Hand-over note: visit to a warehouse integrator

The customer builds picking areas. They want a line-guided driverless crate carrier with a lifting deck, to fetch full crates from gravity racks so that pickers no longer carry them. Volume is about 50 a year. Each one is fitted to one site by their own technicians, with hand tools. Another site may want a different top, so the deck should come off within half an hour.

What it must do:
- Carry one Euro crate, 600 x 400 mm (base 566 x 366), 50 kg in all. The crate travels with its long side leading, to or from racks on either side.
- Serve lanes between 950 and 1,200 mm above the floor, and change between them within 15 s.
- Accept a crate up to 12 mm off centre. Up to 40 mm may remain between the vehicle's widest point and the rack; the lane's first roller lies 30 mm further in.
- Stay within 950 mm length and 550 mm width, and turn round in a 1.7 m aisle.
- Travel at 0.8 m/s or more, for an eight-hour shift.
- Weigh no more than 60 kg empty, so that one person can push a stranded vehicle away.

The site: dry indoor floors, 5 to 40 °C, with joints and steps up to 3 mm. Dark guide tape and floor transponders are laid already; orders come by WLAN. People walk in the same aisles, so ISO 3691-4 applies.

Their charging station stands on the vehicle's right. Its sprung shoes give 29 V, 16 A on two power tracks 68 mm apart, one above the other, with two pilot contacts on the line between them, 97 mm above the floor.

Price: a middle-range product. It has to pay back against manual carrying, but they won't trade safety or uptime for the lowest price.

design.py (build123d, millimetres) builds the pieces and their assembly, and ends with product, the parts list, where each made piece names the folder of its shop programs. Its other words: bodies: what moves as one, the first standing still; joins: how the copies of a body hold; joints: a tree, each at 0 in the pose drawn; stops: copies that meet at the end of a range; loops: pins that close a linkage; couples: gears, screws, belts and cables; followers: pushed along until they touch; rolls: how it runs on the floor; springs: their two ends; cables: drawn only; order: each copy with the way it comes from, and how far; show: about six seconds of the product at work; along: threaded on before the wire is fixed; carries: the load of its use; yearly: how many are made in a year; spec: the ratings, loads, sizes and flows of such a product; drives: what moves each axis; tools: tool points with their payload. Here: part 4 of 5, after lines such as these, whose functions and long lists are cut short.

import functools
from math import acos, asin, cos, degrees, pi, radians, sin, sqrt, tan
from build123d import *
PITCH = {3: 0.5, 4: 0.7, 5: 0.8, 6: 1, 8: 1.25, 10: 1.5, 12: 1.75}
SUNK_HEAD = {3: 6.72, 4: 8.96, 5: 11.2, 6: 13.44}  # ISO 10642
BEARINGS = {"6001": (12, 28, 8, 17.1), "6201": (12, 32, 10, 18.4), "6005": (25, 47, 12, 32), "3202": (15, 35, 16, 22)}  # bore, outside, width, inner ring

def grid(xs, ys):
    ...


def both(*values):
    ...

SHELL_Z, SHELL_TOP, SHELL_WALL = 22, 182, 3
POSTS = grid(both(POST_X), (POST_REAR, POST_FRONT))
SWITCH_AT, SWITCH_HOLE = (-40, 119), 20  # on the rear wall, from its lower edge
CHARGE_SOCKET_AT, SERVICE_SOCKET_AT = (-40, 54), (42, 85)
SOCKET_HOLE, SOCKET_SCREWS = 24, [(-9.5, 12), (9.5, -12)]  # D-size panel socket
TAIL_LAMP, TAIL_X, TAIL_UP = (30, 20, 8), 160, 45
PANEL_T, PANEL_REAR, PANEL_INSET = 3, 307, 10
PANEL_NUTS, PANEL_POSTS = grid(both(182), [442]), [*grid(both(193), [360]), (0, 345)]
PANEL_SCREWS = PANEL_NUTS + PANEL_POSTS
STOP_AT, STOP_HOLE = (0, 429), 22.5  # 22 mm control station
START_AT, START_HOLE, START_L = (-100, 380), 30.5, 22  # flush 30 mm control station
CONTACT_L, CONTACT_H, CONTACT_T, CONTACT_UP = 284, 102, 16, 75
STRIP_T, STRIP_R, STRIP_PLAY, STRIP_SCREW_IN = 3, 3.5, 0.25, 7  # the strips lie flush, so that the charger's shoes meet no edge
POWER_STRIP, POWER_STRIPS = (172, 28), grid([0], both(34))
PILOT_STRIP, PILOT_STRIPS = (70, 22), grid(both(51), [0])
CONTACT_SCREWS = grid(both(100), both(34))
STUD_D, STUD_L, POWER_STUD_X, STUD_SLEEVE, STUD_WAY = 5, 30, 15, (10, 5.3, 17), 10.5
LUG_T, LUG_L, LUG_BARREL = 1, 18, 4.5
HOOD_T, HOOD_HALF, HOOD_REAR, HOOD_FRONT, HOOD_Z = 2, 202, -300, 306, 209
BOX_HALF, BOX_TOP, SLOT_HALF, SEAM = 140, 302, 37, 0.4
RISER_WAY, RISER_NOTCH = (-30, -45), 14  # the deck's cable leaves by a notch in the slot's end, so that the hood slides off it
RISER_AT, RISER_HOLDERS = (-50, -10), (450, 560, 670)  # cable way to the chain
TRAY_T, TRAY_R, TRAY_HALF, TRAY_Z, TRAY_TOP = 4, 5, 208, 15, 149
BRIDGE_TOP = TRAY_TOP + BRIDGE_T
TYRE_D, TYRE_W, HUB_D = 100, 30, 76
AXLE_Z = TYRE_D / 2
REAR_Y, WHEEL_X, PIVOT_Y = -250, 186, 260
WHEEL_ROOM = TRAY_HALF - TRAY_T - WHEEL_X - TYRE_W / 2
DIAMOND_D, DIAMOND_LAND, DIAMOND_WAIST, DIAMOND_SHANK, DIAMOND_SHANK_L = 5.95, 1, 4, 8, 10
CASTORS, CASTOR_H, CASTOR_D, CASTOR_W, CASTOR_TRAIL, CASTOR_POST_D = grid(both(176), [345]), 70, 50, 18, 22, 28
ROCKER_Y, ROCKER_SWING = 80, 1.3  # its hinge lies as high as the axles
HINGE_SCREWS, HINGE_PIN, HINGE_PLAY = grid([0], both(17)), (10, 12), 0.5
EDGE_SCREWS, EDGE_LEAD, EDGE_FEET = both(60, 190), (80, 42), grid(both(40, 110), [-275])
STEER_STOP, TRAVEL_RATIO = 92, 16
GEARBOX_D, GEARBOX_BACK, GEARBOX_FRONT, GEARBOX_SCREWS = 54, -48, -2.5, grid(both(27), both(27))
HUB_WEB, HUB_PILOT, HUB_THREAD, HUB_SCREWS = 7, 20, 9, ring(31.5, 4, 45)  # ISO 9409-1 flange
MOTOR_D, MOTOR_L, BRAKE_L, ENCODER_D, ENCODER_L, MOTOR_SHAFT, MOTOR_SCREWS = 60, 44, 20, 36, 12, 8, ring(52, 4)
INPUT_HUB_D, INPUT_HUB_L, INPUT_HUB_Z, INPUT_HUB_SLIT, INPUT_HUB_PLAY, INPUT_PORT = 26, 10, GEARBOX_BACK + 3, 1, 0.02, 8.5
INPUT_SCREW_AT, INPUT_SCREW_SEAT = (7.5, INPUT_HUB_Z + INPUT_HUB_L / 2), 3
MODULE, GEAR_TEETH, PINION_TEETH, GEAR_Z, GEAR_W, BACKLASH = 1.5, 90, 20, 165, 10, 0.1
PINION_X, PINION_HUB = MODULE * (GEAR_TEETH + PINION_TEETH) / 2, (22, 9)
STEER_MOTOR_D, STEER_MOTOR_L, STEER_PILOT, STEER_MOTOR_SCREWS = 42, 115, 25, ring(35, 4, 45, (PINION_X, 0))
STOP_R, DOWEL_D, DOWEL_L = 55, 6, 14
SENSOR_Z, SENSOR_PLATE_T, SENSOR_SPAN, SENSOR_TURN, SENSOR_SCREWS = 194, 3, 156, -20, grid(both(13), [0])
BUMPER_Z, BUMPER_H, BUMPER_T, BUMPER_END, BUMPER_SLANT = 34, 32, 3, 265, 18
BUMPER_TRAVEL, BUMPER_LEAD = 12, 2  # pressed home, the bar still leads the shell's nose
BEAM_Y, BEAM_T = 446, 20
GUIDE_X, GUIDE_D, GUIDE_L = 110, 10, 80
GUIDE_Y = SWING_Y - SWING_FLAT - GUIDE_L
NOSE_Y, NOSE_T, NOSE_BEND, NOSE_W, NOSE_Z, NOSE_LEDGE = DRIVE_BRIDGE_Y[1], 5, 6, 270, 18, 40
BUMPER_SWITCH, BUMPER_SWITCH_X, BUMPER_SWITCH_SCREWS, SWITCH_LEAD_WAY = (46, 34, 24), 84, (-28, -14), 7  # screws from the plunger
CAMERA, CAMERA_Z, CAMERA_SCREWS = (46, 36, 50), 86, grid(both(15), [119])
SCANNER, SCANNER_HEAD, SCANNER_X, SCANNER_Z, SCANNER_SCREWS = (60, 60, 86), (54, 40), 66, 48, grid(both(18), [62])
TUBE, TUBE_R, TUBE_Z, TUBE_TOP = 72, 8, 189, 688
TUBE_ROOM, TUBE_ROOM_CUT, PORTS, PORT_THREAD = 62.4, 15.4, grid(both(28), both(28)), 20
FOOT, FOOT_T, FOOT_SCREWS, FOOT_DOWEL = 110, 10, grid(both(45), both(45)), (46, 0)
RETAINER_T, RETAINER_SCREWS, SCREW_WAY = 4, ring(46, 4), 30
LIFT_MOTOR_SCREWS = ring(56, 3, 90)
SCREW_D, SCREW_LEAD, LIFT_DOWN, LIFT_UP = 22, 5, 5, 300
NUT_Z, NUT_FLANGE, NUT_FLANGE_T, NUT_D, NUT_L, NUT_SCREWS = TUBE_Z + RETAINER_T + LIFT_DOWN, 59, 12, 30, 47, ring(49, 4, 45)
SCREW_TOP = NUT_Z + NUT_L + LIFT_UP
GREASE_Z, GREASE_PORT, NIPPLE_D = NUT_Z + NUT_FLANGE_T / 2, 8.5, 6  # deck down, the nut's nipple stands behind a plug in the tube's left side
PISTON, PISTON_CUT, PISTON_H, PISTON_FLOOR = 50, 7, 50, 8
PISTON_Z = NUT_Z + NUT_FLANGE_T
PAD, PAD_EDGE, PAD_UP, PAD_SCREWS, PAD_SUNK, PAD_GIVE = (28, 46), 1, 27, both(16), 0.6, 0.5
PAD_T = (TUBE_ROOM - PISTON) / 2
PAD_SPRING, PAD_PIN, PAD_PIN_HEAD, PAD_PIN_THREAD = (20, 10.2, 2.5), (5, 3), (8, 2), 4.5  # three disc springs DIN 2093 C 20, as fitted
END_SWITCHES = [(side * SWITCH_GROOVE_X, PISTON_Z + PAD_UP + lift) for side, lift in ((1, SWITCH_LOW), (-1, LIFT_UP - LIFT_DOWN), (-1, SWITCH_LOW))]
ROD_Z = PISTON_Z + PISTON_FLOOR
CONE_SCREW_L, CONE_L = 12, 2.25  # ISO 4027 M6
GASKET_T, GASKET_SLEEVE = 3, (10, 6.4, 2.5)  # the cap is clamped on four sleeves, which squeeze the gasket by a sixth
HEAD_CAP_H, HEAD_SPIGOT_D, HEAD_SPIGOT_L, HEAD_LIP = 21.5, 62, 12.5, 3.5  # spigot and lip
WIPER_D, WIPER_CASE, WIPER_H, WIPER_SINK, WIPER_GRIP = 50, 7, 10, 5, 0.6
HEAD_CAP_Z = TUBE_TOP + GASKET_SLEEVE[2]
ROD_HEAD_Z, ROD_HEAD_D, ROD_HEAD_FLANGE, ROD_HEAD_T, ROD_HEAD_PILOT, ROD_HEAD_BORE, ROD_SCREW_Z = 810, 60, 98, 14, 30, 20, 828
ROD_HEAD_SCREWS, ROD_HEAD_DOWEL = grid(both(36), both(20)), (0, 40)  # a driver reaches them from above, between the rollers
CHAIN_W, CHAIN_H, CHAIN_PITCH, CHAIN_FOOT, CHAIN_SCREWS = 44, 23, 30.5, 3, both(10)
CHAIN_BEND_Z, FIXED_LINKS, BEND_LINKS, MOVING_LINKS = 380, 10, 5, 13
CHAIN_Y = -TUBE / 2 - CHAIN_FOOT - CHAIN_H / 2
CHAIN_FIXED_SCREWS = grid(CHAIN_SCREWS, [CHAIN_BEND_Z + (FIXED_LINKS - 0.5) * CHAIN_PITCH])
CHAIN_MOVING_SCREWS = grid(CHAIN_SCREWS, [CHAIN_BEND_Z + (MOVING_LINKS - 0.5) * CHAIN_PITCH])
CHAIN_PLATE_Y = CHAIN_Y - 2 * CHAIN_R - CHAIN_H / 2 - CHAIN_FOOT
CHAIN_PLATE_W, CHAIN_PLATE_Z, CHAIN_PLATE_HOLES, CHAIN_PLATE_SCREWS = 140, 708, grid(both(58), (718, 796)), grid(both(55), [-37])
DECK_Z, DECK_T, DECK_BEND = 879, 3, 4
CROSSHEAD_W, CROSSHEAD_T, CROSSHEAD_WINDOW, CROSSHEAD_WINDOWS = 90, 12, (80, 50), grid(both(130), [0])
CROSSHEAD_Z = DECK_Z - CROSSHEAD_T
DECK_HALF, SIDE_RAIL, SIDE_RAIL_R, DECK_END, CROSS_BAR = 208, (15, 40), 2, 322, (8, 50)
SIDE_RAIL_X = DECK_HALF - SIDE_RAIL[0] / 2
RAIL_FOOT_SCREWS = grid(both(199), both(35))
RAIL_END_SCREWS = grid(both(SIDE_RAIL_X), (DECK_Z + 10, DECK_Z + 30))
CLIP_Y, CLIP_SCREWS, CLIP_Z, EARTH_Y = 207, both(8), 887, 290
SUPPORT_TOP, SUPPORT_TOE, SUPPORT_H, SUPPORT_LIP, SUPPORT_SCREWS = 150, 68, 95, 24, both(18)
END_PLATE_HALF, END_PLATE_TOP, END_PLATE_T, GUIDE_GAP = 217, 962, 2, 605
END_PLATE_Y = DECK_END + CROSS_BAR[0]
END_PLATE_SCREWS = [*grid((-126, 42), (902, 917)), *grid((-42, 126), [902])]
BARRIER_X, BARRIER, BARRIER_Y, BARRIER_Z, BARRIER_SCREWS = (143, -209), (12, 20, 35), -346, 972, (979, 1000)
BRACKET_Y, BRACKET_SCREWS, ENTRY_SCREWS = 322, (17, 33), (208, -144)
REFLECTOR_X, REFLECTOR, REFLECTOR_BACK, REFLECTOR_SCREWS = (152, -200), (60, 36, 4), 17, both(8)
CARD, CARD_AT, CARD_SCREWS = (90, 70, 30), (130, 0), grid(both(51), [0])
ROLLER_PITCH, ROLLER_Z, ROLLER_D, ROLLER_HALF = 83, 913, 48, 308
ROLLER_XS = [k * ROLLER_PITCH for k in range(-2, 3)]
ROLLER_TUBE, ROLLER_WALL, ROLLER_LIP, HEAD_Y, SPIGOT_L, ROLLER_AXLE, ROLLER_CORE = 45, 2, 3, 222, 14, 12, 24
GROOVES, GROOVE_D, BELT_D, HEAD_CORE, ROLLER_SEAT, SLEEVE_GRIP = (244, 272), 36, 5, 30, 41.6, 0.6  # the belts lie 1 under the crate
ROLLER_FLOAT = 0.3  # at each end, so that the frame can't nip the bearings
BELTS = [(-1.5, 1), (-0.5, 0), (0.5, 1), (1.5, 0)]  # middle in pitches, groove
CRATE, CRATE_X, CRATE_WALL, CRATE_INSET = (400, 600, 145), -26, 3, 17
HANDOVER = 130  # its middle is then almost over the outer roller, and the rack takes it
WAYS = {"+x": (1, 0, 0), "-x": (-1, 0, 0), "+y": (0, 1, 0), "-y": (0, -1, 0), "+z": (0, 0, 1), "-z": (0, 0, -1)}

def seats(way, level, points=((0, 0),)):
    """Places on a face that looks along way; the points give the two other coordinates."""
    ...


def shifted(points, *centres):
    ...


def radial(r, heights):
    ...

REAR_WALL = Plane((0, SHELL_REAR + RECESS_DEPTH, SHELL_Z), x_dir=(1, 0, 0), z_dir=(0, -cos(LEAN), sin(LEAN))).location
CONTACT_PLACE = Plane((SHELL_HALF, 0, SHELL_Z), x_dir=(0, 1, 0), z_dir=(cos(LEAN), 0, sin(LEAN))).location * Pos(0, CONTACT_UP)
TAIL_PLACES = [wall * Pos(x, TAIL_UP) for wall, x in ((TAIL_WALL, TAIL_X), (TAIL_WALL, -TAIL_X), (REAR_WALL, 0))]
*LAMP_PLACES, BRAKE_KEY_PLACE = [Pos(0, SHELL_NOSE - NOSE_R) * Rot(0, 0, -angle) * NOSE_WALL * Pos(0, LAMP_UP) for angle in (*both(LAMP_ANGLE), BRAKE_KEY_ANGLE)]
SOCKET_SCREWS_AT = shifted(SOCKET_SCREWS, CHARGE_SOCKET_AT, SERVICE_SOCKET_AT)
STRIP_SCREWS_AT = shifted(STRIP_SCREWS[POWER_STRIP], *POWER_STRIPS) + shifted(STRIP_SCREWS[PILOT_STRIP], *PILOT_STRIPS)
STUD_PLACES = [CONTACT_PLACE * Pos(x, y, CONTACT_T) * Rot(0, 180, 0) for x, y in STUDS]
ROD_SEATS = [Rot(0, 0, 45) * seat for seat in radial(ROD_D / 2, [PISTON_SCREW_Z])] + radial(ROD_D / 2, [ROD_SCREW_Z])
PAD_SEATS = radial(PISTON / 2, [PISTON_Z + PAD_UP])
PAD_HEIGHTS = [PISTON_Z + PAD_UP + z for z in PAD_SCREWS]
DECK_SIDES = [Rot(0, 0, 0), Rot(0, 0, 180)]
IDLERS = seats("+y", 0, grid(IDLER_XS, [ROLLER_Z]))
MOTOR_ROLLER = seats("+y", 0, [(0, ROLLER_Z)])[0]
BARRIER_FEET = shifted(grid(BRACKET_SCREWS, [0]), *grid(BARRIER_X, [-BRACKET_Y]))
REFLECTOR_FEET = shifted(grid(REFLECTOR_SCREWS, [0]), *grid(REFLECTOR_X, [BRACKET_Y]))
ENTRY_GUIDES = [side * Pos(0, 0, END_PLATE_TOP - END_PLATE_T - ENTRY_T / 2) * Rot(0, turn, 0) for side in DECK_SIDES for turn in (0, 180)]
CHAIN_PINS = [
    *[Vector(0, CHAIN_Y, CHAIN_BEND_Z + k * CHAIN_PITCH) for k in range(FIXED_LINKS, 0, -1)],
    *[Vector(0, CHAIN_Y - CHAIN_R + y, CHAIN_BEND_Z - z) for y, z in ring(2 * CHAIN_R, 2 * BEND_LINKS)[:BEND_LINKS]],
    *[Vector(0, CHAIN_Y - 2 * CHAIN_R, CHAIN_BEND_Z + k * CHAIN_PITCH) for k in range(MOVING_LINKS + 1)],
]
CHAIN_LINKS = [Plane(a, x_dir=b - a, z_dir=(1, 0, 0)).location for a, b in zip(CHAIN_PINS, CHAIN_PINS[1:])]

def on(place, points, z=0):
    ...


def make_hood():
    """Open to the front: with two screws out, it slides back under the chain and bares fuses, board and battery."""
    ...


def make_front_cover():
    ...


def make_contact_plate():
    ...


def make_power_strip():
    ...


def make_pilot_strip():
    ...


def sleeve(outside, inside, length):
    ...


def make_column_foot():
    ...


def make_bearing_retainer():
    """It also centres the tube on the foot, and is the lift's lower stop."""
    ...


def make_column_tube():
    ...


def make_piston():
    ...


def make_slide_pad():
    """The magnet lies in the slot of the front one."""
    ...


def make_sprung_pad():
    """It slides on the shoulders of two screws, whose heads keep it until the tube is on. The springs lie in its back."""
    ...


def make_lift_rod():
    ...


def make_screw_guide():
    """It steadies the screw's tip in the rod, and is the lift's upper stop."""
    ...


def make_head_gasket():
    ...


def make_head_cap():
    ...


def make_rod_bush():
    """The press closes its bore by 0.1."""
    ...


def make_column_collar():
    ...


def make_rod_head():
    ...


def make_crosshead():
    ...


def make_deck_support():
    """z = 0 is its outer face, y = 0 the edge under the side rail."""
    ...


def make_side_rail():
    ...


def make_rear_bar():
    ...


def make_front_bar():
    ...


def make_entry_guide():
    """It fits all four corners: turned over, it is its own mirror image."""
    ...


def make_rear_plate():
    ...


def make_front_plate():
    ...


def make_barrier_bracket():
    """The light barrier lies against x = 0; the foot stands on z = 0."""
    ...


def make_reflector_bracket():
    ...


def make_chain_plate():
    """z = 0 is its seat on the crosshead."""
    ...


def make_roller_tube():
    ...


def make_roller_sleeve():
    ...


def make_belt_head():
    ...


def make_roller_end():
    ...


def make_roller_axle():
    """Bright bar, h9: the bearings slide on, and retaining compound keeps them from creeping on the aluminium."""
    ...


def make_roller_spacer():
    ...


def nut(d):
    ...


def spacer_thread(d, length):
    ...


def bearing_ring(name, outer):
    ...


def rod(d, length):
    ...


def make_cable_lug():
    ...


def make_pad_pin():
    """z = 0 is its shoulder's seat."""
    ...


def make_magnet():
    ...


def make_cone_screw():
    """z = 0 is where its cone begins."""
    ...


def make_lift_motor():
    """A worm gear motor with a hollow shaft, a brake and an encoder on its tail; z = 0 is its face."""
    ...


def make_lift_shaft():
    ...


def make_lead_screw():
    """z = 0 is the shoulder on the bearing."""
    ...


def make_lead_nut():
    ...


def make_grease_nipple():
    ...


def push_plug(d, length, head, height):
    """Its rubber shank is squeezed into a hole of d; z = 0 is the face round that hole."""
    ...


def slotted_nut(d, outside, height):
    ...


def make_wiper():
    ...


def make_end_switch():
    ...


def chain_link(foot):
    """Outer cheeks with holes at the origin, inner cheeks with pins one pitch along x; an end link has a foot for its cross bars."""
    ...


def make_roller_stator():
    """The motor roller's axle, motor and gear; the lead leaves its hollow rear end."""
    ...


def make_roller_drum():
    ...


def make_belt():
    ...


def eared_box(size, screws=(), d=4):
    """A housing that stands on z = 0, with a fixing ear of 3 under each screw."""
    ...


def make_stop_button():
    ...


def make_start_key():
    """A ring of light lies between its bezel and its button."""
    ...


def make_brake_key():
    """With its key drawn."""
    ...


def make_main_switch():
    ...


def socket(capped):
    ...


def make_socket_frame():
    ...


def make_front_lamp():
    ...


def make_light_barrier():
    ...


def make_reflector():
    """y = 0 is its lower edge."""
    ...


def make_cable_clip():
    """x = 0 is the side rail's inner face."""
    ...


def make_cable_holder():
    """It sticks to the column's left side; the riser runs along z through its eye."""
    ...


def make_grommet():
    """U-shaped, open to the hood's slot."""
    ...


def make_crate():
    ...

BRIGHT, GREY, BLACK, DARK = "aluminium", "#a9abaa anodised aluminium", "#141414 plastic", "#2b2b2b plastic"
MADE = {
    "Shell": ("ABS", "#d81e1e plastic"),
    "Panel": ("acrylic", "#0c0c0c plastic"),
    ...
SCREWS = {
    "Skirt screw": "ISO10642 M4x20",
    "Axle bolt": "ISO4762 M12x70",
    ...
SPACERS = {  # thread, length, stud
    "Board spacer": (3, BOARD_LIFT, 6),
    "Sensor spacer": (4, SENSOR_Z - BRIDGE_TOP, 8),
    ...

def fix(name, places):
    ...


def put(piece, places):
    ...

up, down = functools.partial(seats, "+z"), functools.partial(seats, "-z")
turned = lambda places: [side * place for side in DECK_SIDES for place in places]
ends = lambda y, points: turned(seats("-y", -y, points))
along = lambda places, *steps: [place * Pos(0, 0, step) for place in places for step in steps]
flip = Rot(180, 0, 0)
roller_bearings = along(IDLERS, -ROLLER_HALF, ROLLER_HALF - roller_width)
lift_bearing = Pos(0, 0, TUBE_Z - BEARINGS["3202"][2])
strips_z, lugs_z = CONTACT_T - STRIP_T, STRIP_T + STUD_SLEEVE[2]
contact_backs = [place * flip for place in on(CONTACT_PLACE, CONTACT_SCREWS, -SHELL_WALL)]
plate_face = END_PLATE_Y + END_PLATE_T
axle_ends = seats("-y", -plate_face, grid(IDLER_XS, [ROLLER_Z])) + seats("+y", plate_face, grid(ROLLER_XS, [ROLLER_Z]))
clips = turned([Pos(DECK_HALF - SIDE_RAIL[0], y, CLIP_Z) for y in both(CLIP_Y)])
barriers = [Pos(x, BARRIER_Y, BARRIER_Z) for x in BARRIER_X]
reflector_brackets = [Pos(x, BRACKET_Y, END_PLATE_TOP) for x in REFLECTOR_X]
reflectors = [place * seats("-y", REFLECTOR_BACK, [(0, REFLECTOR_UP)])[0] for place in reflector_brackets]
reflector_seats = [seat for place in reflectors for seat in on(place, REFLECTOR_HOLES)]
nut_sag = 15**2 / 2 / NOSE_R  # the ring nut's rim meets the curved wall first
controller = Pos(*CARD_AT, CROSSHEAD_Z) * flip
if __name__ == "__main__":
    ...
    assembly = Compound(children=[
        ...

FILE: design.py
        *fix("Panel screw", up(SHELL_TOP + PANEL_T, PANEL_SCREWS)),  # Panel screw
        *put(sleeve(9, 4.3, 0.8), down(SHELL_TOP - SHELL_WALL, PANEL_NUTS)),  # Panel washer
        *put(nut(4), down(SHELL_TOP - SHELL_WALL - 0.8, PANEL_NUTS)),  # Panel nut
        Pos(*STOP_AT, SHELL_TOP + PANEL_T) * make_stop_button(),  # Stop button-1
        BRAKE_KEY_PLACE * make_brake_key(),  # Brake key-1
        *put(slotted_nut(22, 30, 6), [*down(SHELL_TOP - SHELL_WALL, [STOP_AT]), BRAKE_KEY_PLACE * Pos(0, 0, -SHELL_WALL - nut_sag) * flip]),  # Button nut
        Pos(*START_AT, SHELL_TOP + PANEL_T) * make_start_key(),  # Start key-1
        down(SHELL_TOP - SHELL_WALL, [START_AT])[0] * slotted_nut(30, 38, 5),  # Start nut-1
        CONTACT_PLACE * make_contact_plate(),  # Contact plate-1
        *put(make_power_strip(), [place * side for place, side in zip(on(CONTACT_PLACE, POWER_STRIPS, strips_z), DECK_SIDES)]),  # Power strip
        *put(make_pilot_strip(), on(CONTACT_PLACE, PILOT_STRIPS, strips_z)),  # Pilot strip
        *fix("Strip screw", on(CONTACT_PLACE, STRIP_SCREWS_AT, CONTACT_T)),  # Strip screw
        *put(rod(STUD_D, STUD_L), STUD_PLACES),  # Strip stud
        *put(sleeve(*STUD_SLEEVE), along(STUD_PLACES, STRIP_T)),  # Stud sleeve
        *put(make_cable_lug(), along(STUD_PLACES, lugs_z)),  # Cable lug
        *put(nut(STUD_D), along(STUD_PLACES, lugs_z + LUG_T)),  # Lug nut
        *fix("Contact screw", on(CONTACT_PLACE, CONTACT_SCREWS, CONTACT_T)),  # Contact screw
        *put(sleeve(12, 6.4, 1.6), contact_backs),  # Contact washer
        *put(nut(6), along(contact_backs, 1.6)),  # Contact nut
        REAR_WALL * Pos(*SWITCH_AT) * make_main_switch(),  # Main switch-1
        REAR_WALL * Pos(*CHARGE_SOCKET_AT) * socket(True),  # Charge socket-1
        REAR_WALL * Pos(*SERVICE_SOCKET_AT) * socket(False),  # Service socket-1
        *fix("Flange screw", on(REAR_WALL, SOCKET_SCREWS_AT, 2)),  # Flange screw
        *put(make_socket_frame(), on(REAR_WALL, (CHARGE_SOCKET_AT, SERVICE_SOCKET_AT), -SHELL_WALL)),  # Socket frame
        *put(make_front_lamp(), along(LAMP_PLACES, -SHELL_WALL)),  # Front lamp
        *put(eared_box(TAIL_LAMP), [place * flip for place in along(TAIL_PLACES, -SHELL_WALL)]),  # Tail lamp
        Location() * make_hood(),  # Hood-1
        Pos(*RISER_WAY, BOX_TOP) * make_grommet(),  # Grommet-1
        Location() * make_front_cover(),  # Front cover-1
        *fix("Cover screw", up(HOOD_Z, POSTS)),  # Cover screw
        # Column
        Pos(0, 0, TRAY_TOP) * make_lift_motor(),  # Lift motor-1
        Pos(0, 0, TRAY_TOP) * make_lift_shaft(),  # Lift shaft-1
        *fix("Lift motor screw", up(BRIDGE_TOP - 0.3, LIFT_MOTOR_SCREWS)),  # Lift motor screw
        Pos(0, 0, BRIDGE_TOP) * make_column_foot(),  # Column foot-1
        *fix("Foot screw", up(BRIDGE_TOP + FOOT_T, FOOT_SCREWS)),  # Foot screw
        lift_bearing * bearing_ring("3202", False),  # Lift bearing inner-1
        lift_bearing * bearing_ring("3202", True),  # Lift bearing outer-1
        lift_bearing * flip * slotted_nut(BEARINGS["3202"][0], 22, 5),  # Lock nut-1
        Pos(0, 0, TUBE_Z) * make_bearing_retainer(),  # Bearing retainer-1
        *fix("Retainer screw", up(TUBE_Z + RETAINER_T - 0.2, RETAINER_SCREWS)),  # Retainer screw
        Pos(0, 0, TUBE_Z) * make_lead_screw(),  # Lead screw-1
        Pos(0, 0, SCREW_TOP) * make_screw_guide(),  # Screw guide-1
        *fix("Guide screw", up(SCREW_TOP + 10)),  # Guide screw
        Pos(0, 0, NUT_Z) * make_lead_nut(),  # Lead nut-1
        seats("-x", -NUT_FLANGE / 2, [(0, GREASE_Z)])[0] * make_grease_nipple(),  # Grease nipple-1
        Pos(0, 0, PISTON_Z) * make_piston(),  # Piston-1
        *fix("Nut screw", down(NUT_Z + 4.5, NUT_SCREWS)),  # Nut screw
        *put(make_slide_pad(), PAD_SEATS[:2]),  # Slide pad
        *fix("Pad screw", radial(PISTON / 2 + PAD_T - PAD_SUNK, PAD_HEIGHTS)[:4]),  # Pad screw
        *put(sleeve(*PAD_SPRING), PAD_SEATS[2:]),  # Pad spring
        *put(make_sprung_pad(), along(PAD_SEATS[2:], PAD_GIVE)),  # Sprung pad
        *put(make_pad_pin(), radial(PISTON / 2, PAD_HEIGHTS)[4:]),  # Pad pin
        PAD_SEATS[1] * make_magnet(),  # Magnet-1
        Pos(0, 0, ROD_Z) * make_lift_rod(),  # Lift rod-1
        *put(make_cone_screw(), along(ROD_SEATS, 3 - SUNK_HEAD[3] / 2)),  # Rod screw
        Pos(0, 0, TUBE_Z) * make_column_tube(),  # Column tube-1
        *fix("Tube screw", down(BRIDGE_TOP + 7, PORTS)),  # Tube screw
        seats("-x", -TUBE / 2, [(0, GREASE_Z)])[0] * push_plug(GREASE_PORT, 4, 12, 1.5),  # Port plug-1
        *put(make_end_switch(), [Pos(x, TUBE / 2, z) for x, z in END_SWITCHES]),  # End switch
        Pos(0, 0, TUBE_TOP) * make_head_gasket(),  # Head gasket-1
        *put(sleeve(*GASKET_SLEEVE), up(TUBE_TOP, PORTS)),  # Gasket sleeve
        Pos(0, 0, HEAD_CAP_Z) * make_head_cap(),  # Head cap-1
        Pos(0, 0, HEAD_CAP_Z - HEAD_SPIGOT_L + HEAD_LIP) * make_rod_bush(),  # Rod bush-1
        Pos(0, 0, HEAD_CAP_Z + HEAD_CAP_H - WIPER_SINK) * make_wiper(),  # Wiper-1
        *fix("Head cap screw", up(HEAD_CAP_Z + HEAD_CAP_H - 6, PORTS)),  # Head cap screw
        Pos(0, 0, BOX_TOP) * make_column_collar(),  # Column collar-1
        *put(make_cable_holder(), [Pos(*RISER_AT, z) for z in RISER_HOLDERS]),  # Cable holder
        Pos(0, 0, ROD_HEAD_Z) * make_rod_head(),  # Rod head-1
        Pos(0, 0, CROSSHEAD_Z + 4) * push_plug(ROD_HEAD_BORE, 10, 26, 6),  # Breather-1
        *fix("Rod head screw", up(DECK_Z, ROD_HEAD_SCREWS)),  # Rod head screw
        *put(chain_link(True), [CHAIN_LINKS[0], CHAIN_LINKS[-1]]),  # Chain end
        *put(chain_link(False), CHAIN_LINKS[1:-1]),  # Chain link
        *fix("Chain foot screw", seats("-y", CHAIN_Y + CHAIN_H / 2 - 1, CHAIN_FIXED_SCREWS)),  # Chain foot screw
        *fix("Chain head screw", seats("-y", CHAIN_PLATE_Y - DECK_T, CHAIN_MOVING_SCREWS)),  # Chain head screw
        *put(nut(4), seats("+y", CHAIN_PLATE_Y + CHAIN_FOOT + 1, CHAIN_MOVING_SCREWS)),  # Chain nut
        # Deck
        Pos(0, 0, CROSSHEAD_Z) * make_crosshead(),  # Crosshead-1
        Pos(0, 0, DECK_Z) * make_chain_plate(),  # Chain plate-1
        *fix("Chain plate screw", up(DECK_Z + DECK_T, CHAIN_PLATE_SCREWS)),  # Chain plate screw
        controller * eared_box(CARD, CARD_SCREWS),  # Roller controller-1
        *put(make_deck_support(), turned(seats("+x", DECK_HALF, [(0, DECK_Z)]))),  # Deck support
        *fix("Support screw", turned(seats("+x", DECK_HALF, grid(SUPPORT_SCREWS, [DECK_Z - CROSSHEAD_T / 2])))),  # Support screw
        *put(make_side_rail(), turned([Pos(SIDE_RAIL_X, 0, DECK_Z)])),  # Side rail
        *fix("Rail foot screw", down(CROSSHEAD_Z, RAIL_FOOT_SCREWS)),  # Rail foot screw
        *fix("Earth screw", turned(seats("+x", DECK_HALF, grid(both(EARTH_Y), [CLIP_Z])))),  # Earth screw
        *put(make_cable_clip(), clips),  # Cable clip
        *fix("Clip screw", [clip * seat for clip in clips for seat in seats("+x", SIDE_RAIL[0], grid(CLIP_SCREWS, [0]))]),  # Clip screw
        Pos(0, -DECK_END, DECK_Z) * make_rear_bar(),  # Rear bar-1
        DECK_SIDES[1] * Pos(0, -DECK_END, DECK_Z) * make_front_bar(),  # Front bar-1
        *fix("Rail end screw", ends(END_PLATE_Y - 0.2, RAIL_END_SCREWS)),  # Rail end screw
        Pos(0, -END_PLATE_Y, DECK_Z) * make_rear_plate(),  # Rear plate-1
        DECK_SIDES[1] * Pos(0, -END_PLATE_Y, DECK_Z) * make_front_plate(),  # Front plate-1
        *fix("End plate screw", ends(plate_face, END_PLATE_SCREWS)),  # End plate screw
        *put(make_barrier_bracket(), up(END_PLATE_TOP, grid(BARRIER_X, [-BRACKET_Y]))),  # Barrier bracket
        *put(make_light_barrier(), barriers),  # Light barrier
        *fix("Barrier screw", [seat for x in BARRIER_X for seat in seats("+x", x + DECK_T, grid([BARRIER_Y], BARRIER_SCREWS))]),  # Barrier screw
        *put(make_reflector_bracket(), reflector_brackets),  # Reflector bracket
        *put(make_reflector(), reflectors),  # Reflector
        *fix("Reflector screw", along(reflector_seats, REFLECTOR[2])),  # Reflector screw
        *put(nut(3), [seat * flip for seat in along(reflector_seats, -END_PLATE_T)]),  # Reflector nut
        *put(make_entry_guide(), ENTRY_GUIDES),  # Entry guide
        *fix("Bracket screw", up(END_PLATE_TOP + DECK_T, BARRIER_FEET) + up(END_PLATE_TOP + END_PLATE_T, REFLECTOR_FEET) + up(END_PLATE_TOP, grid(ENTRY_SCREWS, both(BRACKET_Y)))),  # Bracket screw
        # Rollers
        *put(make_roller_tube(), along(IDLERS, ROLLER_LIP - ROLLER_HALF)),  # Roller tube
        *put(make_roller_sleeve(), along([*IDLERS, MOTOR_ROLLER], ROLLER_LIP - ROLLER_HALF)),  # Roller sleeve
        *put(make_belt_head(), along(IDLERS, HEAD_Y)),  # Belt head
        *put(make_roller_end(), [place * flip for place in along(IDLERS, ROLLER_LIP - ROLLER_HALF)]),  # Roller end
        *put(bearing_ring("6001", False), roller_bearings),  # Roller bearing inner
        *put(bearing_ring("6001", True), roller_bearings),  # Roller bearing outer
        *put(make_roller_axle(), IDLERS),  # Roller axle
        *put(make_roller_spacer(), along(IDLERS, ROLLER_FLOAT - DECK_END, ROLLER_HALF)),  # Roller spacer
        MOTOR_ROLLER * make_roller_stator(),  # Roller stator-1
        MOTOR_ROLLER * make_roller_drum(),  # Roller drum-1
        seats("-y", -plate_face, [(0, ROLLER_Z)])[0] * nut(12),  # Roller nut-1
        *put(sleeve(24, 8.4, 2), axle_ends),  # Roller washer
        *fix("Roller screw", along(axle_ends, 2)),  # Roller screw
        *put(make_belt(), [MOTOR_ROLLER * Pos(k * ROLLER_PITCH, 0, GROOVES[groove]) for k, groove in BELTS]),  # Belt
        Pos(CRATE_X, 0, ROLLER_Z + ROLLER_D / 2) * make_crate(),  # Crate-1
    ])


def n(name, *numbers):
    """Copies by number: n("Pin", 2) is Pin-2, n("Pin", 1, 4) runs from Pin-1 to Pin-4."""
    return [f"{name}-{k}" for k in range(numbers[0], numbers[-1] + 1)]


def one(*names):
    return [f"{name}-1" for name in names]


def step(copies, way, travel=40):
    return {"put": [copies] if isinstance(copies, str) else copies, "from": list(WAYS.get(way, way) if isinstance(way, str) else way), "travel": travel}


def group(name, first, *steps):
    return {"group": name, "steps": [{"put": [first] if isinstance(first, str) else first}, *steps]}


def thread(d, places, depth, male=False, pitch=None):
    return [{"male": male, "d": d, "pitch": pitch or PITCH[d], "from": list(p.position), "to": list((p * Pos(0, 0, -depth)).position)} for p in places]


def unit(name, grams, finish=DARK, threads=(), **more):
    return {"bought": name, "grams": grams, "finish": finish, **({"threads": list(threads)} if threads else {}), **more}


def normal(place):
    return list((place * Pos(0, 0, 1)).position - place.position)


def hinge(name, on_body, at, way, **more):
    return {"name": name, "type": "hinge", "on": on_body, "moves": name, "at": list(at), "axis": list(WAYS[way]), **more}


def bearing(name, k):
    return n(f"{name} bearing inner", k) + n(f"{name} bearing outer", k)


TRAVEL_MOTOR = "brushless servo motor 24 V 150 W 0.4 Nm 3000 rpm with Hall sensors, spring brake 0.5 Nm, hybrid cable and a safety-rated sin/cos encoder (PL d) on its own cable"
TRAVEL_GEARBOX = "planetary wheel gearbox 16:1 with clamping hub for a shaft of 8, flange output and sealed output bearing"
STEERING_MOTOR = "planetary gear motor 24 V 20 W 71:1 1.2 Nm 45 rpm with Hall sensors"
LIFT_MOTOR = "worm gear motor 24 V 110 W 10:1 2 Nm 300 rpm with hollow shaft, spring brake 0.3 Nm and Hall encoder"
LEAD_SCREW = "lead screw Tr22x5, ends machined, with bronze flange nut"
MOTOR_ROLLER_UNIT = "motor roller 24 V 35 W 20:1 1.8 Nm with Hall sensors and holding brake 4 Nm"
CASTOR = "swivel castor 50 mm, 80 kg, 70 high, stem M10"
BUMPER_SWITCH_UNIT = "safety plunger switch, 2 NC, 24 V 2 A, opens at 2 mm, 13 mm travel"
CHAIN = "cable chain 44 x 23, pitch 30.5, radius 48, snap-open links, with end brackets and tie-wrap combs"
BATTERY_UNIT = "lithium iron phosphate battery 25.6 V 30 Ah 40 A with BMS protection, thermistor and two keyed pole plugs"
LIFT_BEARING = "double-row angular contact ball bearing 3202-2RS"
BOUGHT = {
    **{name: {"bought": size, "finish": "zinc steel"} for name, size in SCREWS.items()},
    **{name: unit(f"hexagon spacer M{d} x {length}, male-female", round(0.5 * d * d * length / 25), "zinc steel", thread(d, seats("+z", 0), stud, True) + thread(d, seats("+z", length), spacer_thread(d, length)), material="steel") for name, (d, length, stud) in SPACERS.items()},
    **{f"{name} bearing {side}": {"bought": f"BEARING {size}"} for name, size in (("Wheel", 6201), ("Steering", 6005), ("Roller", 6001)) for side in ("inner", "outer")},
    **{name: {"bought": f"ISO10511 M{d}"} for name, d in (("Reflector nut", 3), ("Panel nut", 4), ("Chain nut", 4), ("Contact nut", 6), ("Lug nut", STUD_D))},
    "Reflector screw": {"bought": SCREWS["Reflector screw"], "finish": "blackened steel"},
    "Panel washer": {"bought": "ISO7089 M4"},
    "Contact washer": {"bought": "ISO7089 M6"},
    "Bush nut": {"bought": "ISO4035 M16x1.5"},
    "Roller nut": {"bought": "ISO4035 M12x1"},
    "Clinch nut": {"bought": "CLINCH M6"},
    "Post nut": {"bought": "CLINCH M5"},
    "Strip stud": {"bought": f"STUD M{STUD_D}x{STUD_L}"},
    **{name: {"bought": f"ISO2338 {DOWEL_D}x{DOWEL_L}"} for name in ("Dowel", "Block dowel", "Bridge dowel", "Arm dowel", "Hinge dowel", "Stop pin")},
    "Diamond pin": unit(f"diamond locating pin, hardened, head {DIAMOND_D} x 4 with lands of {DIAMOND_LAND}, shank {DIAMOND_SHANK} m6 x {DIAMOND_SHANK_L}", 4, "steel", material="steel"),
    "Magnet": unit("block magnet 8 x 4 x 3, N35, magnetised along its length", 0.7, "zinc steel"),
    "Sensor magnet": unit("disc magnet 6 x 3, magnetised across its diameter", 0.6, "zinc steel"),
    "Rod screw": unit("cone-point set screw ISO 4027 M6x12", 2, "blackened steel", thread(6, seats("+z", CONE_SCREW_L - CONE_L), CONE_SCREW_L - CONE_L, True), material="steel"),
    "Gasket sleeve": unit("spacer sleeve 6.4 x 10 x 2.5", 1, "zinc steel", material="steel"),
    "Stud sleeve": unit("spacer sleeve 5.3 x 10 x 17, brass", 8, "brass", material="brass"),
    "Cable lug": unit("crimped ring lug M5, tinned copper", 1, "zinc steel", material="copper"),
    "Grease nipple": unit("flush drive-in grease nipple 6, DIN 3405", 1, "zinc steel", material="steel"),
    **{name: unit("rubber blanking plug for a hole of 8.5", 0.5, "black rubber", material="rubber NBR") for name in ("Port plug", "Gearbox plug")},
    "Breather": unit("push-in breather 20 with a sintered filter under its cap", 6, "black rubber", material="rubber NBR"),
    "Strap pad": unit("self-adhesive foam pad 40 x 30 x 6, EPDM", 1, "black rubber", material="foam"),
    "Key": unit("parallel key DIN 6885 A 8x7x14", 5, "steel", material="steel"),
    "Roller washer": unit("large washer ISO 7093 M8", 6, "zinc steel", material="steel"),
    "Shoulder screw": unit("shoulder screw ISO 7379 10x80 M8", 63, "blackened steel", thread(8, seats("+z", -GUIDE_L), 13, True), material="steel"),
    "Hinge screw": unit("shoulder screw ISO 7379 10x12 M8", 21, "blackened steel", thread(8, seats("+z", -HINGE_PIN[1]), 13, True), material="steel"),
    "Hinge bush": unit("flanged polymer plain bearing 10 x 12 x 10, ISO 3547", 1, "#c8c0a0 plastic", material="PA6-GF30"),
    "Stop washer": unit("extra large washer ISO 7094 M5", 4, "zinc steel", material="steel"),
    "Pad pin": unit("low-head shoulder screw 5 x 3, M4", 2, "stainless steel", thread(4, seats("+z", 0), PAD_PIN_THREAD, True), material="stainless steel 304"),
    "Pad spring": unit("three disc springs DIN 2093 C 20 in series, free 3.45, 215 N at 2.5", 3, "blackened steel", material="spring steel"),
    "Lock nut": unit("self-locking slotted nut M15x1", 8, "steel", thread(15, seats("+z", 5), 5, pitch=1), material="steel"),
    "Button nut": unit("ring nut M22x1.5", 3, BLACK, thread(22, seats("+z", 6), 6, pitch=1.5)),
    "Start nut": unit("ring nut M30x1.5", 3, BLACK, thread(30, seats("+z", 5), 5, pitch=1.5)),
    "Lift bearing inner": unit(LIFT_BEARING, 25, "steel"),
    "Lift bearing outer": unit(LIFT_BEARING, 45, "steel"),
    "Tyre": unit("press-on polyurethane tyre 100/30-76 on a steel band", 210, "#8a6a30 rubber", material="polyurethane"),
    "Castor head": unit(CASTOR, 70, "zinc steel", thread(10, seats("+z", CASTOR_H + 15), 15, True)),
    "Castor fork": unit(CASTOR, 110, "zinc steel"),
    "Castor wheel": unit(CASTOR, 45, BLACK),
    "Gearbox case": unit(TRAVEL_GEARBOX, 520, "blackened steel", thread(3, seats("-z", GEARBOX_BACK, MOTOR_SCREWS), 9)),
    "Gearbox output": unit(TRAVEL_GEARBOX, 190, "steel", thread(5, seats("+z", HUB_WEB, HUB_SCREWS), HUB_THREAD)),
    "Gearbox sun": unit(TRAVEL_GEARBOX, 55, "steel", thread(4, seats("+x", -INPUT_HUB_SLIT / 2, [INPUT_SCREW_AT]), 8)),
    "Travel stator": unit(TRAVEL_MOTOR, 420, "black paint"),
    "Travel rotor": unit(TRAVEL_MOTOR, 210, "steel"),
    "Travel brake": unit(TRAVEL_MOTOR, 150, "zinc steel"),
    "Travel encoder": unit(TRAVEL_MOTOR, 50, BLACK),
    "Steering motor": unit(STEERING_MOTOR, 640, "black paint", thread(4, seats("+z", 0, shifted(STEER_MOTOR_SCREWS, (-PINION_X, 0))), 9)),
    "Steering shaft": unit(STEERING_MOTOR, 20, "steel"),
    "Angle sensor": unit("safety-rated absolute magnetic angle sensor (PL d) 24 V, two channels of 0 to 10 V that run against each other", 30, BLACK, thread(3, seats("+z", 0, SENSOR_SCREWS), 8)),
    "Lift motor": unit(LIFT_MOTOR, 1800, "black paint", thread(5, seats("+z", 0, LIFT_MOTOR_SCREWS), 13)),
    "Lift shaft": unit(LIFT_MOTOR, 110, "steel"),
    "Lead screw": unit(LEAD_SCREW, 920, "steel", thread(6, seats("+z", SCREW_TOP - TUBE_Z), 14) + thread(15, seats("+z", -BEARINGS["3202"][2]), 9, True, 1)),
    "Lead nut": unit(LEAD_SCREW, 330, "bronze"),
    "Wiper": unit("rod wiper 40 x 50 x 7/10 NBR, metal-cased", 10, "black rubber", material="rubber NBR"),
    "End switch": unit("magnetic cylinder switch 24 V 0.1 A", 1, BLACK),
    "Chain end": unit(CHAIN, 12, BLACK, material="PA6-GF30"),

    "Chain link": unit(CHAIN, 11, BLACK, material="PA6-GF30"),
    "Roller stator": unit(MOTOR_ROLLER_UNIT, 1100, "steel", thread(8, seats("+z", DECK_END), 15) + thread(12, seats("+z", -END_PLATE_Y), 12, True, 1)),
    "Roller drum": unit(MOTOR_ROLLER_UNIT, 900, "zinc steel"),
    "Belt": unit("polyurethane round belt 5 x 265, fitted with 11% stretch", 7, "black rubber", material="TPU"),
    "Battery": unit(BATTERY_UNIT, 6300, "#20324a plastic"),
    "Battery plug": unit(BATTERY_UNIT, 15, BLACK),
    "Fuse block": unit("fuse block 32 V with minus bar: main fuse 30 A, branch fuses 25, 20, 15, 5, 3 and 1 A", 140),
    "Contactor": unit("DC contactor 25 A, coil 24 V, with mirror contact", 230, "#c8c8c4 plastic"),
    "Charge relay": unit("charge relay 30 A, coil 24 V", 80, "#c8c8c4 plastic"),
    "Safety relay": unit("configurable two-channel safety relay 24 V with sin/cos speed monitor, two analogue inputs, monitored reset, CANopen and coded plugs", 290, "#f0c800 plastic"),
    "Converter": unit("DC converter 18-36 V to 24 V 2.5 A", 170, "#3060a0 plastic"),
    "Top-hat rail": unit("top-hat rail 35 x 7.5, EN 60715", 72, "zinc steel", material="steel"),
    "Servo driver": unit("CANopen servo driver 24 V 10 A, 20 A peak, with separate logic and brake supplies, torque-off inputs and keyed plugs", 190, "black paint"),
    "Roller controller": unit("roller controller 24 V 5 A with current limit, CANopen, separate logic supply, two sensor inputs, brake output", 140),
    "Module socket": unit("keyed module plug and socket, 8 poles, 24 V 10 A", 45),
    "Radio": unit("WLAN client 24 V 2 W with internal antenna", 60, "#c8c8c4 plastic"),
    "Transponder reader": unit("transponder reader 125 kHz 24 V 2 W, CAN, for flush mounting in metal", 190, "#3060a0 plastic"),
    "Line camera": unit("line guidance camera with LED ring 24 V 3 W, CAN", 130, BLACK, thread(4, seats("-y", 0, shifted(CAMERA_SCREWS, (0, -CAMERA_Z))), 8)),
    "Scanner": unit("safety laser scanner 24 V 4 W, 270 degrees, switched fields, two safe outputs and a warning output", 250, "#f0c800 plastic", thread(4, seats("-y", 0, SCANNER_SCREWS), 8)),
    "Bumper switch": unit(BUMPER_SWITCH_UNIT, 50, "#f0c800 plastic", thread(4, seats("-y", 0, grid(BUMPER_SWITCH_SCREWS, [0])), 8)),
    "Switch plunger": unit(BUMPER_SWITCH_UNIT, 5, "steel"),
    "Safety edge": unit("rubber safety edge 430 x 30 x 35 on an aluminium rail, two chains of break contacts, 24 V, opens within 6 mm, 20 mm travel", 450, BLACK, thread(4, seats("-z", 0, grid(EDGE_SCREWS, [0])), 10)),
    "Stop button": unit("emergency stop button 22 mm, 3 NC, 24 V 3 A", 38, "#e01818 plastic", thread(22, seats("+z", 0), 16, True, 1.5)),
    "Main switch": unit("snap-in rocker switch 24 V 10 A, on-off", 12, BLACK, material="PA6"),
    "Start key": unit("flush push button 30 mm with green ring light, 2 NO, 24 V 1 A, IP65", 25, BLACK, thread(30, seats("+z", 0), 16, True, 1.5)),
    "Brake key": unit("flush key switch 22 mm, 1 NO and 2 NC, 24 V 3 A, key trapped when on, with plug", 40, BLACK, thread(22, seats("+z", 0), 16, True, 1.5)),
    "Charge socket": unit("D-size charging socket 24 V 16 A with inhibit pin and cap", 30, BLACK),
    "Service socket": unit("D-size USB socket", 25, BLACK),
    "Socket frame": unit("D-size mounting frame with two M3 threads", 6, "zinc steel", thread(3, seats("+z", 0, SOCKET_SCREWS), 3), material="steel"),
    "Front lamp": unit("self-adhesive LED strip, five amber LEDs, 24 V 1 W", 10, "#ffa020 plastic"),
    "Tail lamp": unit("self-adhesive LED module, red, 24 V 0.7 W", 6, "#e01818 plastic"),
    "Light barrier": unit("retro-reflective light barrier 24 V 0.5 W", 20, "#20b090 plastic", thread(3, seats("+x", 0, [(0, z - BARRIER_Z) for z in BARRIER_SCREWS]), 8)),
    "Reflector": unit("screw-on reflector 60 x 36", 9, "#f0c0c0 plastic"),
    "Cable clip": unit("screw-on cable clip", 3, BLACK, thread(3, seats("+x", 0, grid(CLIP_SCREWS, [0])), 8)),
    "Cable clamp": unit("stand-off clamp for two cables of 5 to 8 mm, stud M4", 10, "zinc steel", thread(4, seats("+z", 8), 8, True), material="steel"),
    "Cable holder": unit("self-adhesive cable holder for 7 mm", 2, BLACK, material="PA6"),
    "Grommet": unit("open cable grommet 14 x 9, self-adhesive", 2, "black rubber", material="rubber"),
    "Crate": unit("Euro crate 600 x 400 x 145", 1500, "#f01c1c plastic", material="PP", prop=True),
}
PIECES = {name: {"folder": name.lower().replace(" ", "_"), "material": material, "finish": finish} for name, (material, finish) in MADE.items()} | BOUGHT
PIECES["Bumper bush"]["threads"] = thread(16, seats("+z", 0), NOSE_Y - GUIDE_Y, True, 1.5)

ROLLERS = [1, 2, 4, 5]  # the idlers; 3 is the motor roller
WHEELS = {1: "right", 2: "left"}
SPRUNG_PADS = {1: "left pad", 2: "rear pad"}
LAST_LINK = len(CHAIN_LINKS) - 2
FREE_LINKS = range(FIXED_LINKS - BEND_LINKS, FIXED_LINKS + BEND_LINKS + 1)  # those that pass through the bend within the stroke
LINK_TURN, LINK_PLAY = 180 / BEND_LINKS, 3
link_bend = lambda k: (CHAIN_PINS[k] - CHAIN_PINS[k - 1]).get_angle(CHAIN_PINS[k + 1] - CHAIN_PINS[k])
BODIES = {
    "frame": one("Chassis tray"),
    "rocker": one("Rocker plate", "Steering housing", "Steering motor", "Sensor plate", "Angle sensor")
    + [copy for count, names in {
        2: ("Rocker arm", "Arm dowel", "Hinge bush", "Spring post", "Stop washer", "Spring screw", "Steering bearing outer", "Stop pin", "Sensor spacer", "Plate screw", "Sensor screw"),
        4: ("Arm screw", "Housing screw", "Steering motor screw"),
    }.items() for name in names for copy in n(name, 1, count)],
    "steering": one("King pin", "Key", "Steering spacer", "Steering gear", "Magnet cap", "Sensor magnet", "Fork crown", "Fork cheek", "Gearbox case", "Gearbox plug", "Travel stator", "Travel brake", "Travel encoder")
    + n("Steering bearing inner", 1, 2) + n("Cap screw", 1, 2) + n("Stop pin", 3) + n("Pin screw", 1, 4) + n("Dowel", 1, 2) + n("Crown screw", 1, 2) + n("Gearbox screw", 1, 4) + n("Motor screw", 1, 4),
    "pinion": one("Steering shaft", "Steering pinion", "Pinion screw"),
    "travel": one("Gearbox output", "Drive hub") + n("Tyre", 3) + n("Hub screw", 1, 4),
    "travel rotor": one("Travel rotor", "Gearbox sun", "Clamp screw"),
    **{f"{side} wheel": n("Rear hub", k) + n("Tyre", k) + n("Wheel bearing outer", 2 * k - 1, 2 * k) for k, side in WHEELS.items()},
    **{f"{side} castor": n("Castor fork", k) for k, side in WHEELS.items()},
    **{f"{side} castor wheel": n("Castor wheel", k) for k, side in WHEELS.items()},
    "bumper": one("Bumper beam", "Bumper bar") + n("Bumper screw", 1, 3) + n("Shoulder screw", 1, 2) + n("Bumper pin", 1, 2),
    **{f"{side} plunger": n("Switch plunger", k) for k, side in WHEELS.items()},
    "lift screw": one("Lead screw", "Lift shaft", "Lift bearing inner", "Lock nut", "Screw guide", "Guide screw"),
    "deck": one("Lead nut", "Grease nipple", "Piston", "Lift rod", "Rod head", "Breather", "Crosshead", "Chain plate", "Roller controller", "Rear bar", "Front bar", "Rear plate", "Front plate", "Roller stator", "Roller nut", "Magnet") + n("Ear screw", 5, 6)
    + n("Chain link", FREE_LINKS[-1] + 1, LAST_LINK) + n("Chain end", 2) + n("Dowel", 4)
    + [copy for count, names in {
        2: ("Chain plate screw", "Chain head screw", "Chain nut", "Deck support", "Side rail", "Barrier bracket", "Light barrier", "Reflector bracket", "Reflector", "Slide pad", "Pad spring"),
        4: ("Nut screw", "Pad screw", "Pad pin", "Reflector screw", "Reflector nut", "Rod head screw", "Support screw", "Rail foot screw", "Earth screw", "Cable clip", "Entry guide", "Barrier screw", "Roller axle", "Belt"),
        8: ("Rod screw", "Clip screw", "Rail end screw", "Roller bearing inner", "Roller spacer"),
        9: ("Roller washer", "Roller screw"),
        12: ("End plate screw", "Bracket screw"),
    }.items() for name in names for copy in n(name, 1, count)],
    **{body: n("Sprung pad", k) for k, body in SPRUNG_PADS.items()},
    "roller 3": one("Roller drum") + n("Roller sleeve", 5),
    **{f"roller {r}": n("Roller tube", k) + n("Roller sleeve", k) + n("Belt head", k) + n("Roller end", k) + n("Roller bearing outer", 2 * k - 1, 2 * k) for k, r in enumerate(ROLLERS, 1)},
    **{f"link {k}": n("Chain link", k) for k in FREE_LINKS},
    "crate": one("Crate"),
}
JOINS = [
    *[[copy, "Chassis tray-1", "press"] for copy in n("Clinch nut", 1, 12) + n("Post nut", 1, 2)],
    *[[f"{name}-{k}", f"Wheel block-{k}", "press"] for k in WHEELS for name in ("Block dowel", "Diamond pin")],
    *[[f"{name}-{k}", f"{seat}-{k}", "press"] for k in WHEELS for name, seat in (("Block sleeve", "Wheel block"), ("Hinge dowel", "Hinge block"), ("Arm dowel", "Rocker arm"), ("Hinge bush", "Rocker arm"))],
    *[[f"Strip stud-{k}", copy, "press"] for k, copy in enumerate(n("Power strip", 1, 2) + n("Pilot strip", 1, 2), 1)],
    *[[f"Tyre-{k}", hub, "press"] for k, hub in enumerate(("Rear hub-1", "Rear hub-2", "Drive hub-1"), 1)],
    *[[f"Wheel bearing outer-{k}", f"Rear hub-{(k + 1) // 2}", "press"] for k in range(1, 5)],
    *[[copy, "Steering housing-1", "press"] for copy in n("Steering bearing outer", 1, 2)],
    *[[copy, "Drive bridge-1", "press"] for copy in n("Bridge dowel", 3, 4)],
    *[[copy, "Rocker plate-1", "press"] for copy in n("Stop pin", 1, 2)],
    ["Stop pin-3", "Steering gear-1", "press"],
    *[[copy, "Fork cheek-1", "press"] for copy in n("Dowel", 1, 2)],
    *[[copy, "Column bridge-1", "press"] for copy in n("Dowel", 3) + n("Bridge dowel", 1, 2)],
    *[[copy, "Rod head-1", "press"] for copy in n("Dowel", 4) + one("Breather")],
    ["Grease nipple-1", "Lead nut-1", "press"],
    ["Port plug-1", "Column tube-1", "press"],
    ["Sensor magnet-1", "Magnet cap-1", "glue"],
    ["Magnet-1", "Piston-1", "glue"],
    *[[copy, "Battery strap-1", "glue"] for copy in n("Strap pad", 1, 2)],
    ["Travel rotor-1", "Gearbox sun-1", "clamp"],
    ["Gearbox plug-1", "Gearbox case-1", "press"],
    ["Lift bearing outer-1", "Column foot-1", "press"],
    ["Rod bush-1", "Head cap-1", "press"],
    ["Wiper-1", "Head cap-1", "press"],
    *[[copy, "Column tube-1", "glue"] for copy in n("End switch", 1, 3) + n("Cable holder", 1, 3)],
    ["Column collar-1", "Hood-1", "rests"],
    ["Grommet-1", "Hood-1", "glue"],
    ["Main switch-1", "Shell-1", "snap"],
    *[[copy, "Shell-1", "glue"] for copy in n("Front lamp", 1, 2) + n("Tail lamp", 1, 3)],
    *[[copy, "Top-hat rail-1", "snap"] for copy in one("Fuse block", "Charge relay", "Safety relay", "Converter") + n("Contactor", 1, 2)],
    *[[f"{name}-{k}", f"Roller tube-{k}", "press"] for k in range(1, 5) for name in ("Belt head", "Roller end", "Roller sleeve")],
    *[[f"Roller bearing outer-{2 * k - 1}", f"Roller end-{k}", "press"] for k in range(1, 5)],
    *[[f"Roller bearing outer-{2 * k}", f"Belt head-{k}", "press"] for k in range(1, 5)],
    *[[f"Roller bearing inner-{k}", f"Roller axle-{(k + 1) // 2}", "glue"] for k in range(1, 9)],
    ["Roller sleeve-5", "Roller drum-1", "press"],
    # Every link is hinged; those that never reach the bend stand with the frame or the deck
    *[[f"Chain link-{k}", f"Chain link-{k + 1}", "linked"] for k in (*range(1, FREE_LINKS[0] - 1), *range(FREE_LINKS[-1] + 1, LAST_LINK))],
]
JOINTS = [
    hinge("rocker", "frame", (0, ROCKER_Y, AXLE_Z), "+x", range=[-ROCKER_SWING, ROCKER_SWING]),  # the wheel rises over a step and sinks into a dip
    hinge("steering", "rocker", (0, PIVOT_Y, GEAR_Z), "+z", range=[-STEER_STOP, STEER_STOP]),
    hinge("pinion", "rocker", (PINION_X, PIVOT_Y, GEAR_Z), "+z"),
    hinge("travel", "steering", (0, PIVOT_Y, AXLE_Z), "-x"),
    hinge("travel rotor", "steering", (GEARBOX_BACK, PIVOT_Y, AXLE_Z), "-x"),
    *[hinge(f"{side} wheel", "frame", (x, REAR_Y, AXLE_Z), "-x") for side, x in zip(WHEELS.values(), both(WHEEL_X))],
    *[hinge(f"{side} castor", "frame", (x, y, CASTOR_H), "+z") for side, (x, y) in zip(WHEELS.values(), CASTORS)],
    *[hinge(f"{side} castor wheel", f"{side} castor", (x, y - CASTOR_TRAIL, CASTOR_D / 2), "-x") for side, (x, y) in zip(WHEELS.values(), CASTORS)],
    # The beam also swings by up to 3 degrees on its pins
    {"name": "bumper", "type": "slide", "on": "frame", "moves": "bumper", "at": [0, BEAM_Y, BUMPER_Z], "axis": [0, -1, 0], "range": [0, BUMPER_TRAVEL]},
    *[{"name": f"{side} plunger", "type": "slide", "on": "frame", "moves": f"{side} plunger", "at": [x, BEAM_Y, BUMPER_Z], "axis": [0, -1, 0], "range": [0, BUMPER_TRAVEL]} for side, x in zip(WHEELS.values(), both(BUMPER_SWITCH_X))],
    {"name": "lift", "type": "slide", "on": "frame", "moves": "deck", "at": [0, 0, HEAD_CAP_Z], "axis": [0, 0, 1], "range": [-LIFT_DOWN, LIFT_UP]},
    *[{"name": body, "type": "slide", "on": "deck", "moves": body, "at": list(seat.position), "axis": normal(seat), "range": [-PAD_GIVE, 0]} for body, seat in zip(SPRUNG_PADS.values(), PAD_SEATS[2:])],
    hinge("lift screw", "frame", (0, 0, TUBE_Z), "+z"),
    *[hinge(f"roller {r}", "deck", (x, 0, ROLLER_Z), "-y") for r, x in enumerate(ROLLER_XS, 1)],
    *[hinge(f"link {k}", f"link {k - 1}" if k > FREE_LINKS[0] else "frame", CHAIN_PINS[k], "-x", range=[-LINK_PLAY - link_bend(k), LINK_TURN + LINK_PLAY - link_bend(k)], limp=True) for k in FREE_LINKS],
    # The rollers drive the crate by friction, right off the deck to either side; this slide is the part of its way on the deck
    {"name": "crate", "type": "slide", "on": "deck", "moves": "crate", "at": [CRATE_X, 0, ROLLER_Z + ROLLER_D / 2], "axis": [-1, 0, 0], "range": [2 * CRATE_X - HANDOVER, HANDOVER], "comes_out": True, "lifts_off": True},
]
COUPLES = [
    {"follows": "pinion", "drive": "steering", "ratio": -GEAR_TEETH / PINION_TEETH, "between": one("Steering pinion", "Steering gear")},
    {"follows": "travel rotor", "drive": "travel", "ratio": TRAVEL_RATIO, "between": one("Gearbox sun", "Gearbox output"), "unit": True},
    {"follows": "lift screw", "drive": "lift", "ratio": -360 / SCREW_LEAD, "between": one("Lead screw", "Lead nut"), "unit": True},
    {"follows": "roller 2", "drive": "roller 3", "between": ["Roller drum-1", "Belt head-2"], "belt": "Belt-2"},
    {"follows": "roller 1", "drive": "roller 2", "between": ["Belt head-2", "Belt head-1"], "belt": "Belt-1"},
    {"follows": "roller 4", "drive": "roller 3", "between": ["Roller drum-1", "Belt head-3"], "belt": "Belt-3"},
    {"follows": "roller 5", "drive": "roller 4", "between": ["Belt head-3", "Belt head-4"], "belt": "Belt-4"},
]


def rear_wheel_steps(k):
    out, inward = ("+x", "-x") if k == 1 else ("-x", "+x")
    return [
        group(f"block {k}", n("Wheel block", k), step(n("Block dowel", k) + n("Diamond pin", k), "-z"), step(n("Block sleeve", k), out)),
        {"put": [f"@block {k}"], "path": [[0, 0, 20], list(Vector(WAYS[inward]) * 20), [0, 0, 130]]}, step(n("Block screw", 2 * k - 1, 2 * k), "-z"),
        group(f"wheel {k}", n("Rear hub", k), step(n("Tyre", k), out), step(bearing("Wheel", 2 * k - 1), inward), step(n("Wheel spacer", k), out), step(bearing("Wheel", 2 * k), out)),
        {"put": [f"@wheel {k}"], "path": [list(Vector(WAYS[out]) * WHEEL_ROOM / 2), [0, 0, -TYRE_D]]}, step(n("Wheel collar", k), out), step(n("Axle bolt", k), out, 80),
    ]


def arm_steps(k):
    out, inward = ("+x", "-x") if k == 1 else ("-x", "+x")
    return [
        group(f"arm {k}", n("Rocker arm", k), step(n("Arm dowel", k), "+z"), step(n("Hinge bush", k), inward),
              group(f"hinge {k}", n("Hinge block", k), step(n("Hinge dowel", k), "-z")), step(f"@hinge {k}", inward), step(n("Hinge screw", k), out)),
        step(f"@arm {k}", "-z"), step(n("Arm screw", 2 * k - 1, 2 * k), "+z"), step(n("Spring post", k), "+z", 70), step(n("Rocker spring", k), "+z", 70),
    ]


def roller_steps(k):
    return group(f"roller {k}", n("Roller tube", k), step(n("Belt head", k), "+y"), step(n("Roller sleeve", k), "-y", 540), step(n("Roller end", k), "-y"), step(bearing("Roller", 2 * k - 1), "-y"),
                 step(n("Roller axle", k), "+y", 650), step(bearing("Roller", 2 * k), "+y"), step(n("Roller spacer", 2 * k - 1), "-y"), step(n("Roller spacer", 2 * k), "+y"))


AROUND = ("+x", "+y", "-x", "-y")
SIDE_WAY, REAR_WAY, NOSE_WAY = normal(CONTACT_PLACE), normal(REAR_WALL), normal(BRAKE_KEY_PLACE)
back = lambda way: [-v for v in way]
ORDER = [
    {"put": one("Chassis tray")},
    step(n("Clinch nut", 1, 12) + n("Post nut", 1, 2), "-z", 10),
    *[s for k, way in ((1, "+x"), (2, "-x")) for s in (step(n("Side skirt", k), way), step(n("Skirt screw", 4 * k - 3, 4 * k), way))],
    *rear_wheel_steps(1), *rear_wheel_steps(2),
    step(one("Transponder reader"), "+z", 150), step(n("Ear screw", 1, 2), "+z"),
    group("drivers", one("Board plate"), step(n("Servo driver", 1, 3), "+z"), step(n("Driver screw", 1, 6), "+z")),
    step("@drivers", "-z", 60), step(n("Hatch screw", 1, 6), "-z"),
    group("rear edge", one("Edge bracket"), step(one("Safety edge"), "-y"), step(n("Edge screw", 1, 4), "+y")),
    step("@rear edge", "-z"), step(n("Hatch screw", 7, 10), "-z"),
    step(one("Battery cradle"), "+z", 150), step(one("Battery") + n("Battery plug", 1, 2), "+z", 150),
    step(n("Strap pad", 1, 2), "+z"), step(one("Battery strap"), "+z", 150), step(n("Strap screw", 1, 4), "+z"),  # the pads lie sticky side up, and stay on the strap
    group("fork", one("Fork crown"), step(one("King pin"), "+z"), step(n("Pin screw", 1, 4), "-z"),
          group("cheek", one("Fork cheek"), step(n("Dowel", 1, 2), "+z")), step("@cheek", "-z"), step(n("Crown screw", 1, 2), "+z"),
          step(one("Gearbox case", "Gearbox output", "Gearbox sun"), "-x", 60), step(n("Gearbox screw", 1, 4), "-x"),
          step(one("Travel stator", "Travel rotor", "Travel brake", "Travel encoder"), "-x"), step(n("Motor screw", 1, 4), "-x", 60), step(one("Clamp screw"), "+y", 45), step(one("Gearbox plug"), "+y"),
          group("drive wheel", one("Drive hub"), step(n("Tyre", 3), "+x")), step("@drive wheel", "+x", 60), step(n("Hub screw", 1, 4), "+x")),
    group("nose", one("Nose bracket"), step(one("Line camera", "Scanner"), "+y"), *[step(n("Bumper switch", k) + n("Switch plunger", k), "+y") for k in WHEELS], step(n("Nose unit screw", 1, 8), "-y"),
          step(n("Bumper bush", 1, 2), "+y"), step(n("Bush nut", 1, 2), "-y"), step(n("Bumper spring", 1, 2), "+y"),
          group("beam", one("Bumper beam"), step(n("Bumper pin", 1, 2), "-z")), step("@beam", "+y"), step(n("Shoulder screw", 1, 2), "-y", 90)),
    group("rocker", one("Rocker plate"), step(n("Stop pin", 1, 2), "+z"),
          group("housing", one("Steering housing"), step(bearing("Steering", 1), "-z"), step(one("Steering spacer"), "+z"), step(bearing("Steering", 2), "+z")),
          step("@housing", "-z"), step(n("Housing screw", 1, 4), "+z"),
          step(one("Steering motor", "Steering shaft"), "-z", 60), step(n("Steering motor screw", 1, 4), "+z"),
          step("@fork", "-z", 100), step(one("Key"), "+x", 10),
          group("gear", one("Steering gear"), step(n("Stop pin", 3), "-z")), step("@gear", "+z"),
          step(one("Magnet cap"), "+z"), step(n("Cap screw", 1, 2), "+z"), step(one("Sensor magnet"), "+z"),
          step(one("Steering pinion"), "+z"), step(one("Pinion screw"), [cos(pi / PINION_TEETH), sin(pi / PINION_TEETH), 0], 20),
          step(n("Sensor spacer", 1, 2), "+z"), group("sensor", one("Sensor plate"), step(one("Angle sensor"), "-z"), step(n("Sensor screw", 1, 2), "+z")), step("@sensor", "+z"), step(n("Plate screw", 1, 2), "+z"),
          *arm_steps(1), *arm_steps(2)),
    group("drive module", one("Drive bridge"), step(n("Bridge dowel", 3, 4), "+z"), step("@nose", "-z"), step(n("Nose screw", 1, 4), "-z", 20),
          step(one("Radio"), "+z"), step(n("Ear screw", 3, 4), "+z"), step(n("Cable clamp", 1), "-z"),
          step("@rocker", "-z", 200), step(n("Stop washer", 1, 2), "+z"), step(n("Spring screw", 1, 2), "+z", 90),  # the long screws draw the springs in
          step(n("Castor post", 1, 2), "-z"), step(n("Post screw", 1, 2), "+z"), *[step([f"Castor {part}-{k}" for part in ("head", "fork", "wheel")], "-z") for k in WHEELS]),
    step("@drive module", "+z", 200), step(n("Hinge block screw", 1, 4), "-z"), step(n("Bridge screw", 7, 12), "+z"),
    group("column bridge", one("Column bridge"), step(n("Dowel", 3) + n("Bridge dowel", 1, 2), "+z"), step(one("Lift motor", "Lift shaft"), "-z"), step(n("Lift motor screw", 1, 3), "+z"),
          step(n("Cable clamp", 2), "-z"), step(one("Tongue post"), "+z"), step(one("Top-hat rail"), "+z"), step(n("Rail screw", 1, 2), "+z"),
          step(n("Contactor", 1, 2) + one("Fuse block", "Charge relay", "Safety relay", "Converter"), "+z"),
          step(n("Board spacer", 1, 6), "+z"), step(one("Control board"), "+z"), step(n("Board screw", 1, 6), "+z"), step(one("Module socket"), "+z"), step(n("Socket screw", 1, 2), "+z")),
    step("@column bridge", "+z", 100), step(n("Bridge screw", 1, 6), "+z"),
    step(n("Rear post", 1, 2) + n("Front post", 1, 2) + n("Panel post", 1, 3), "+z"),
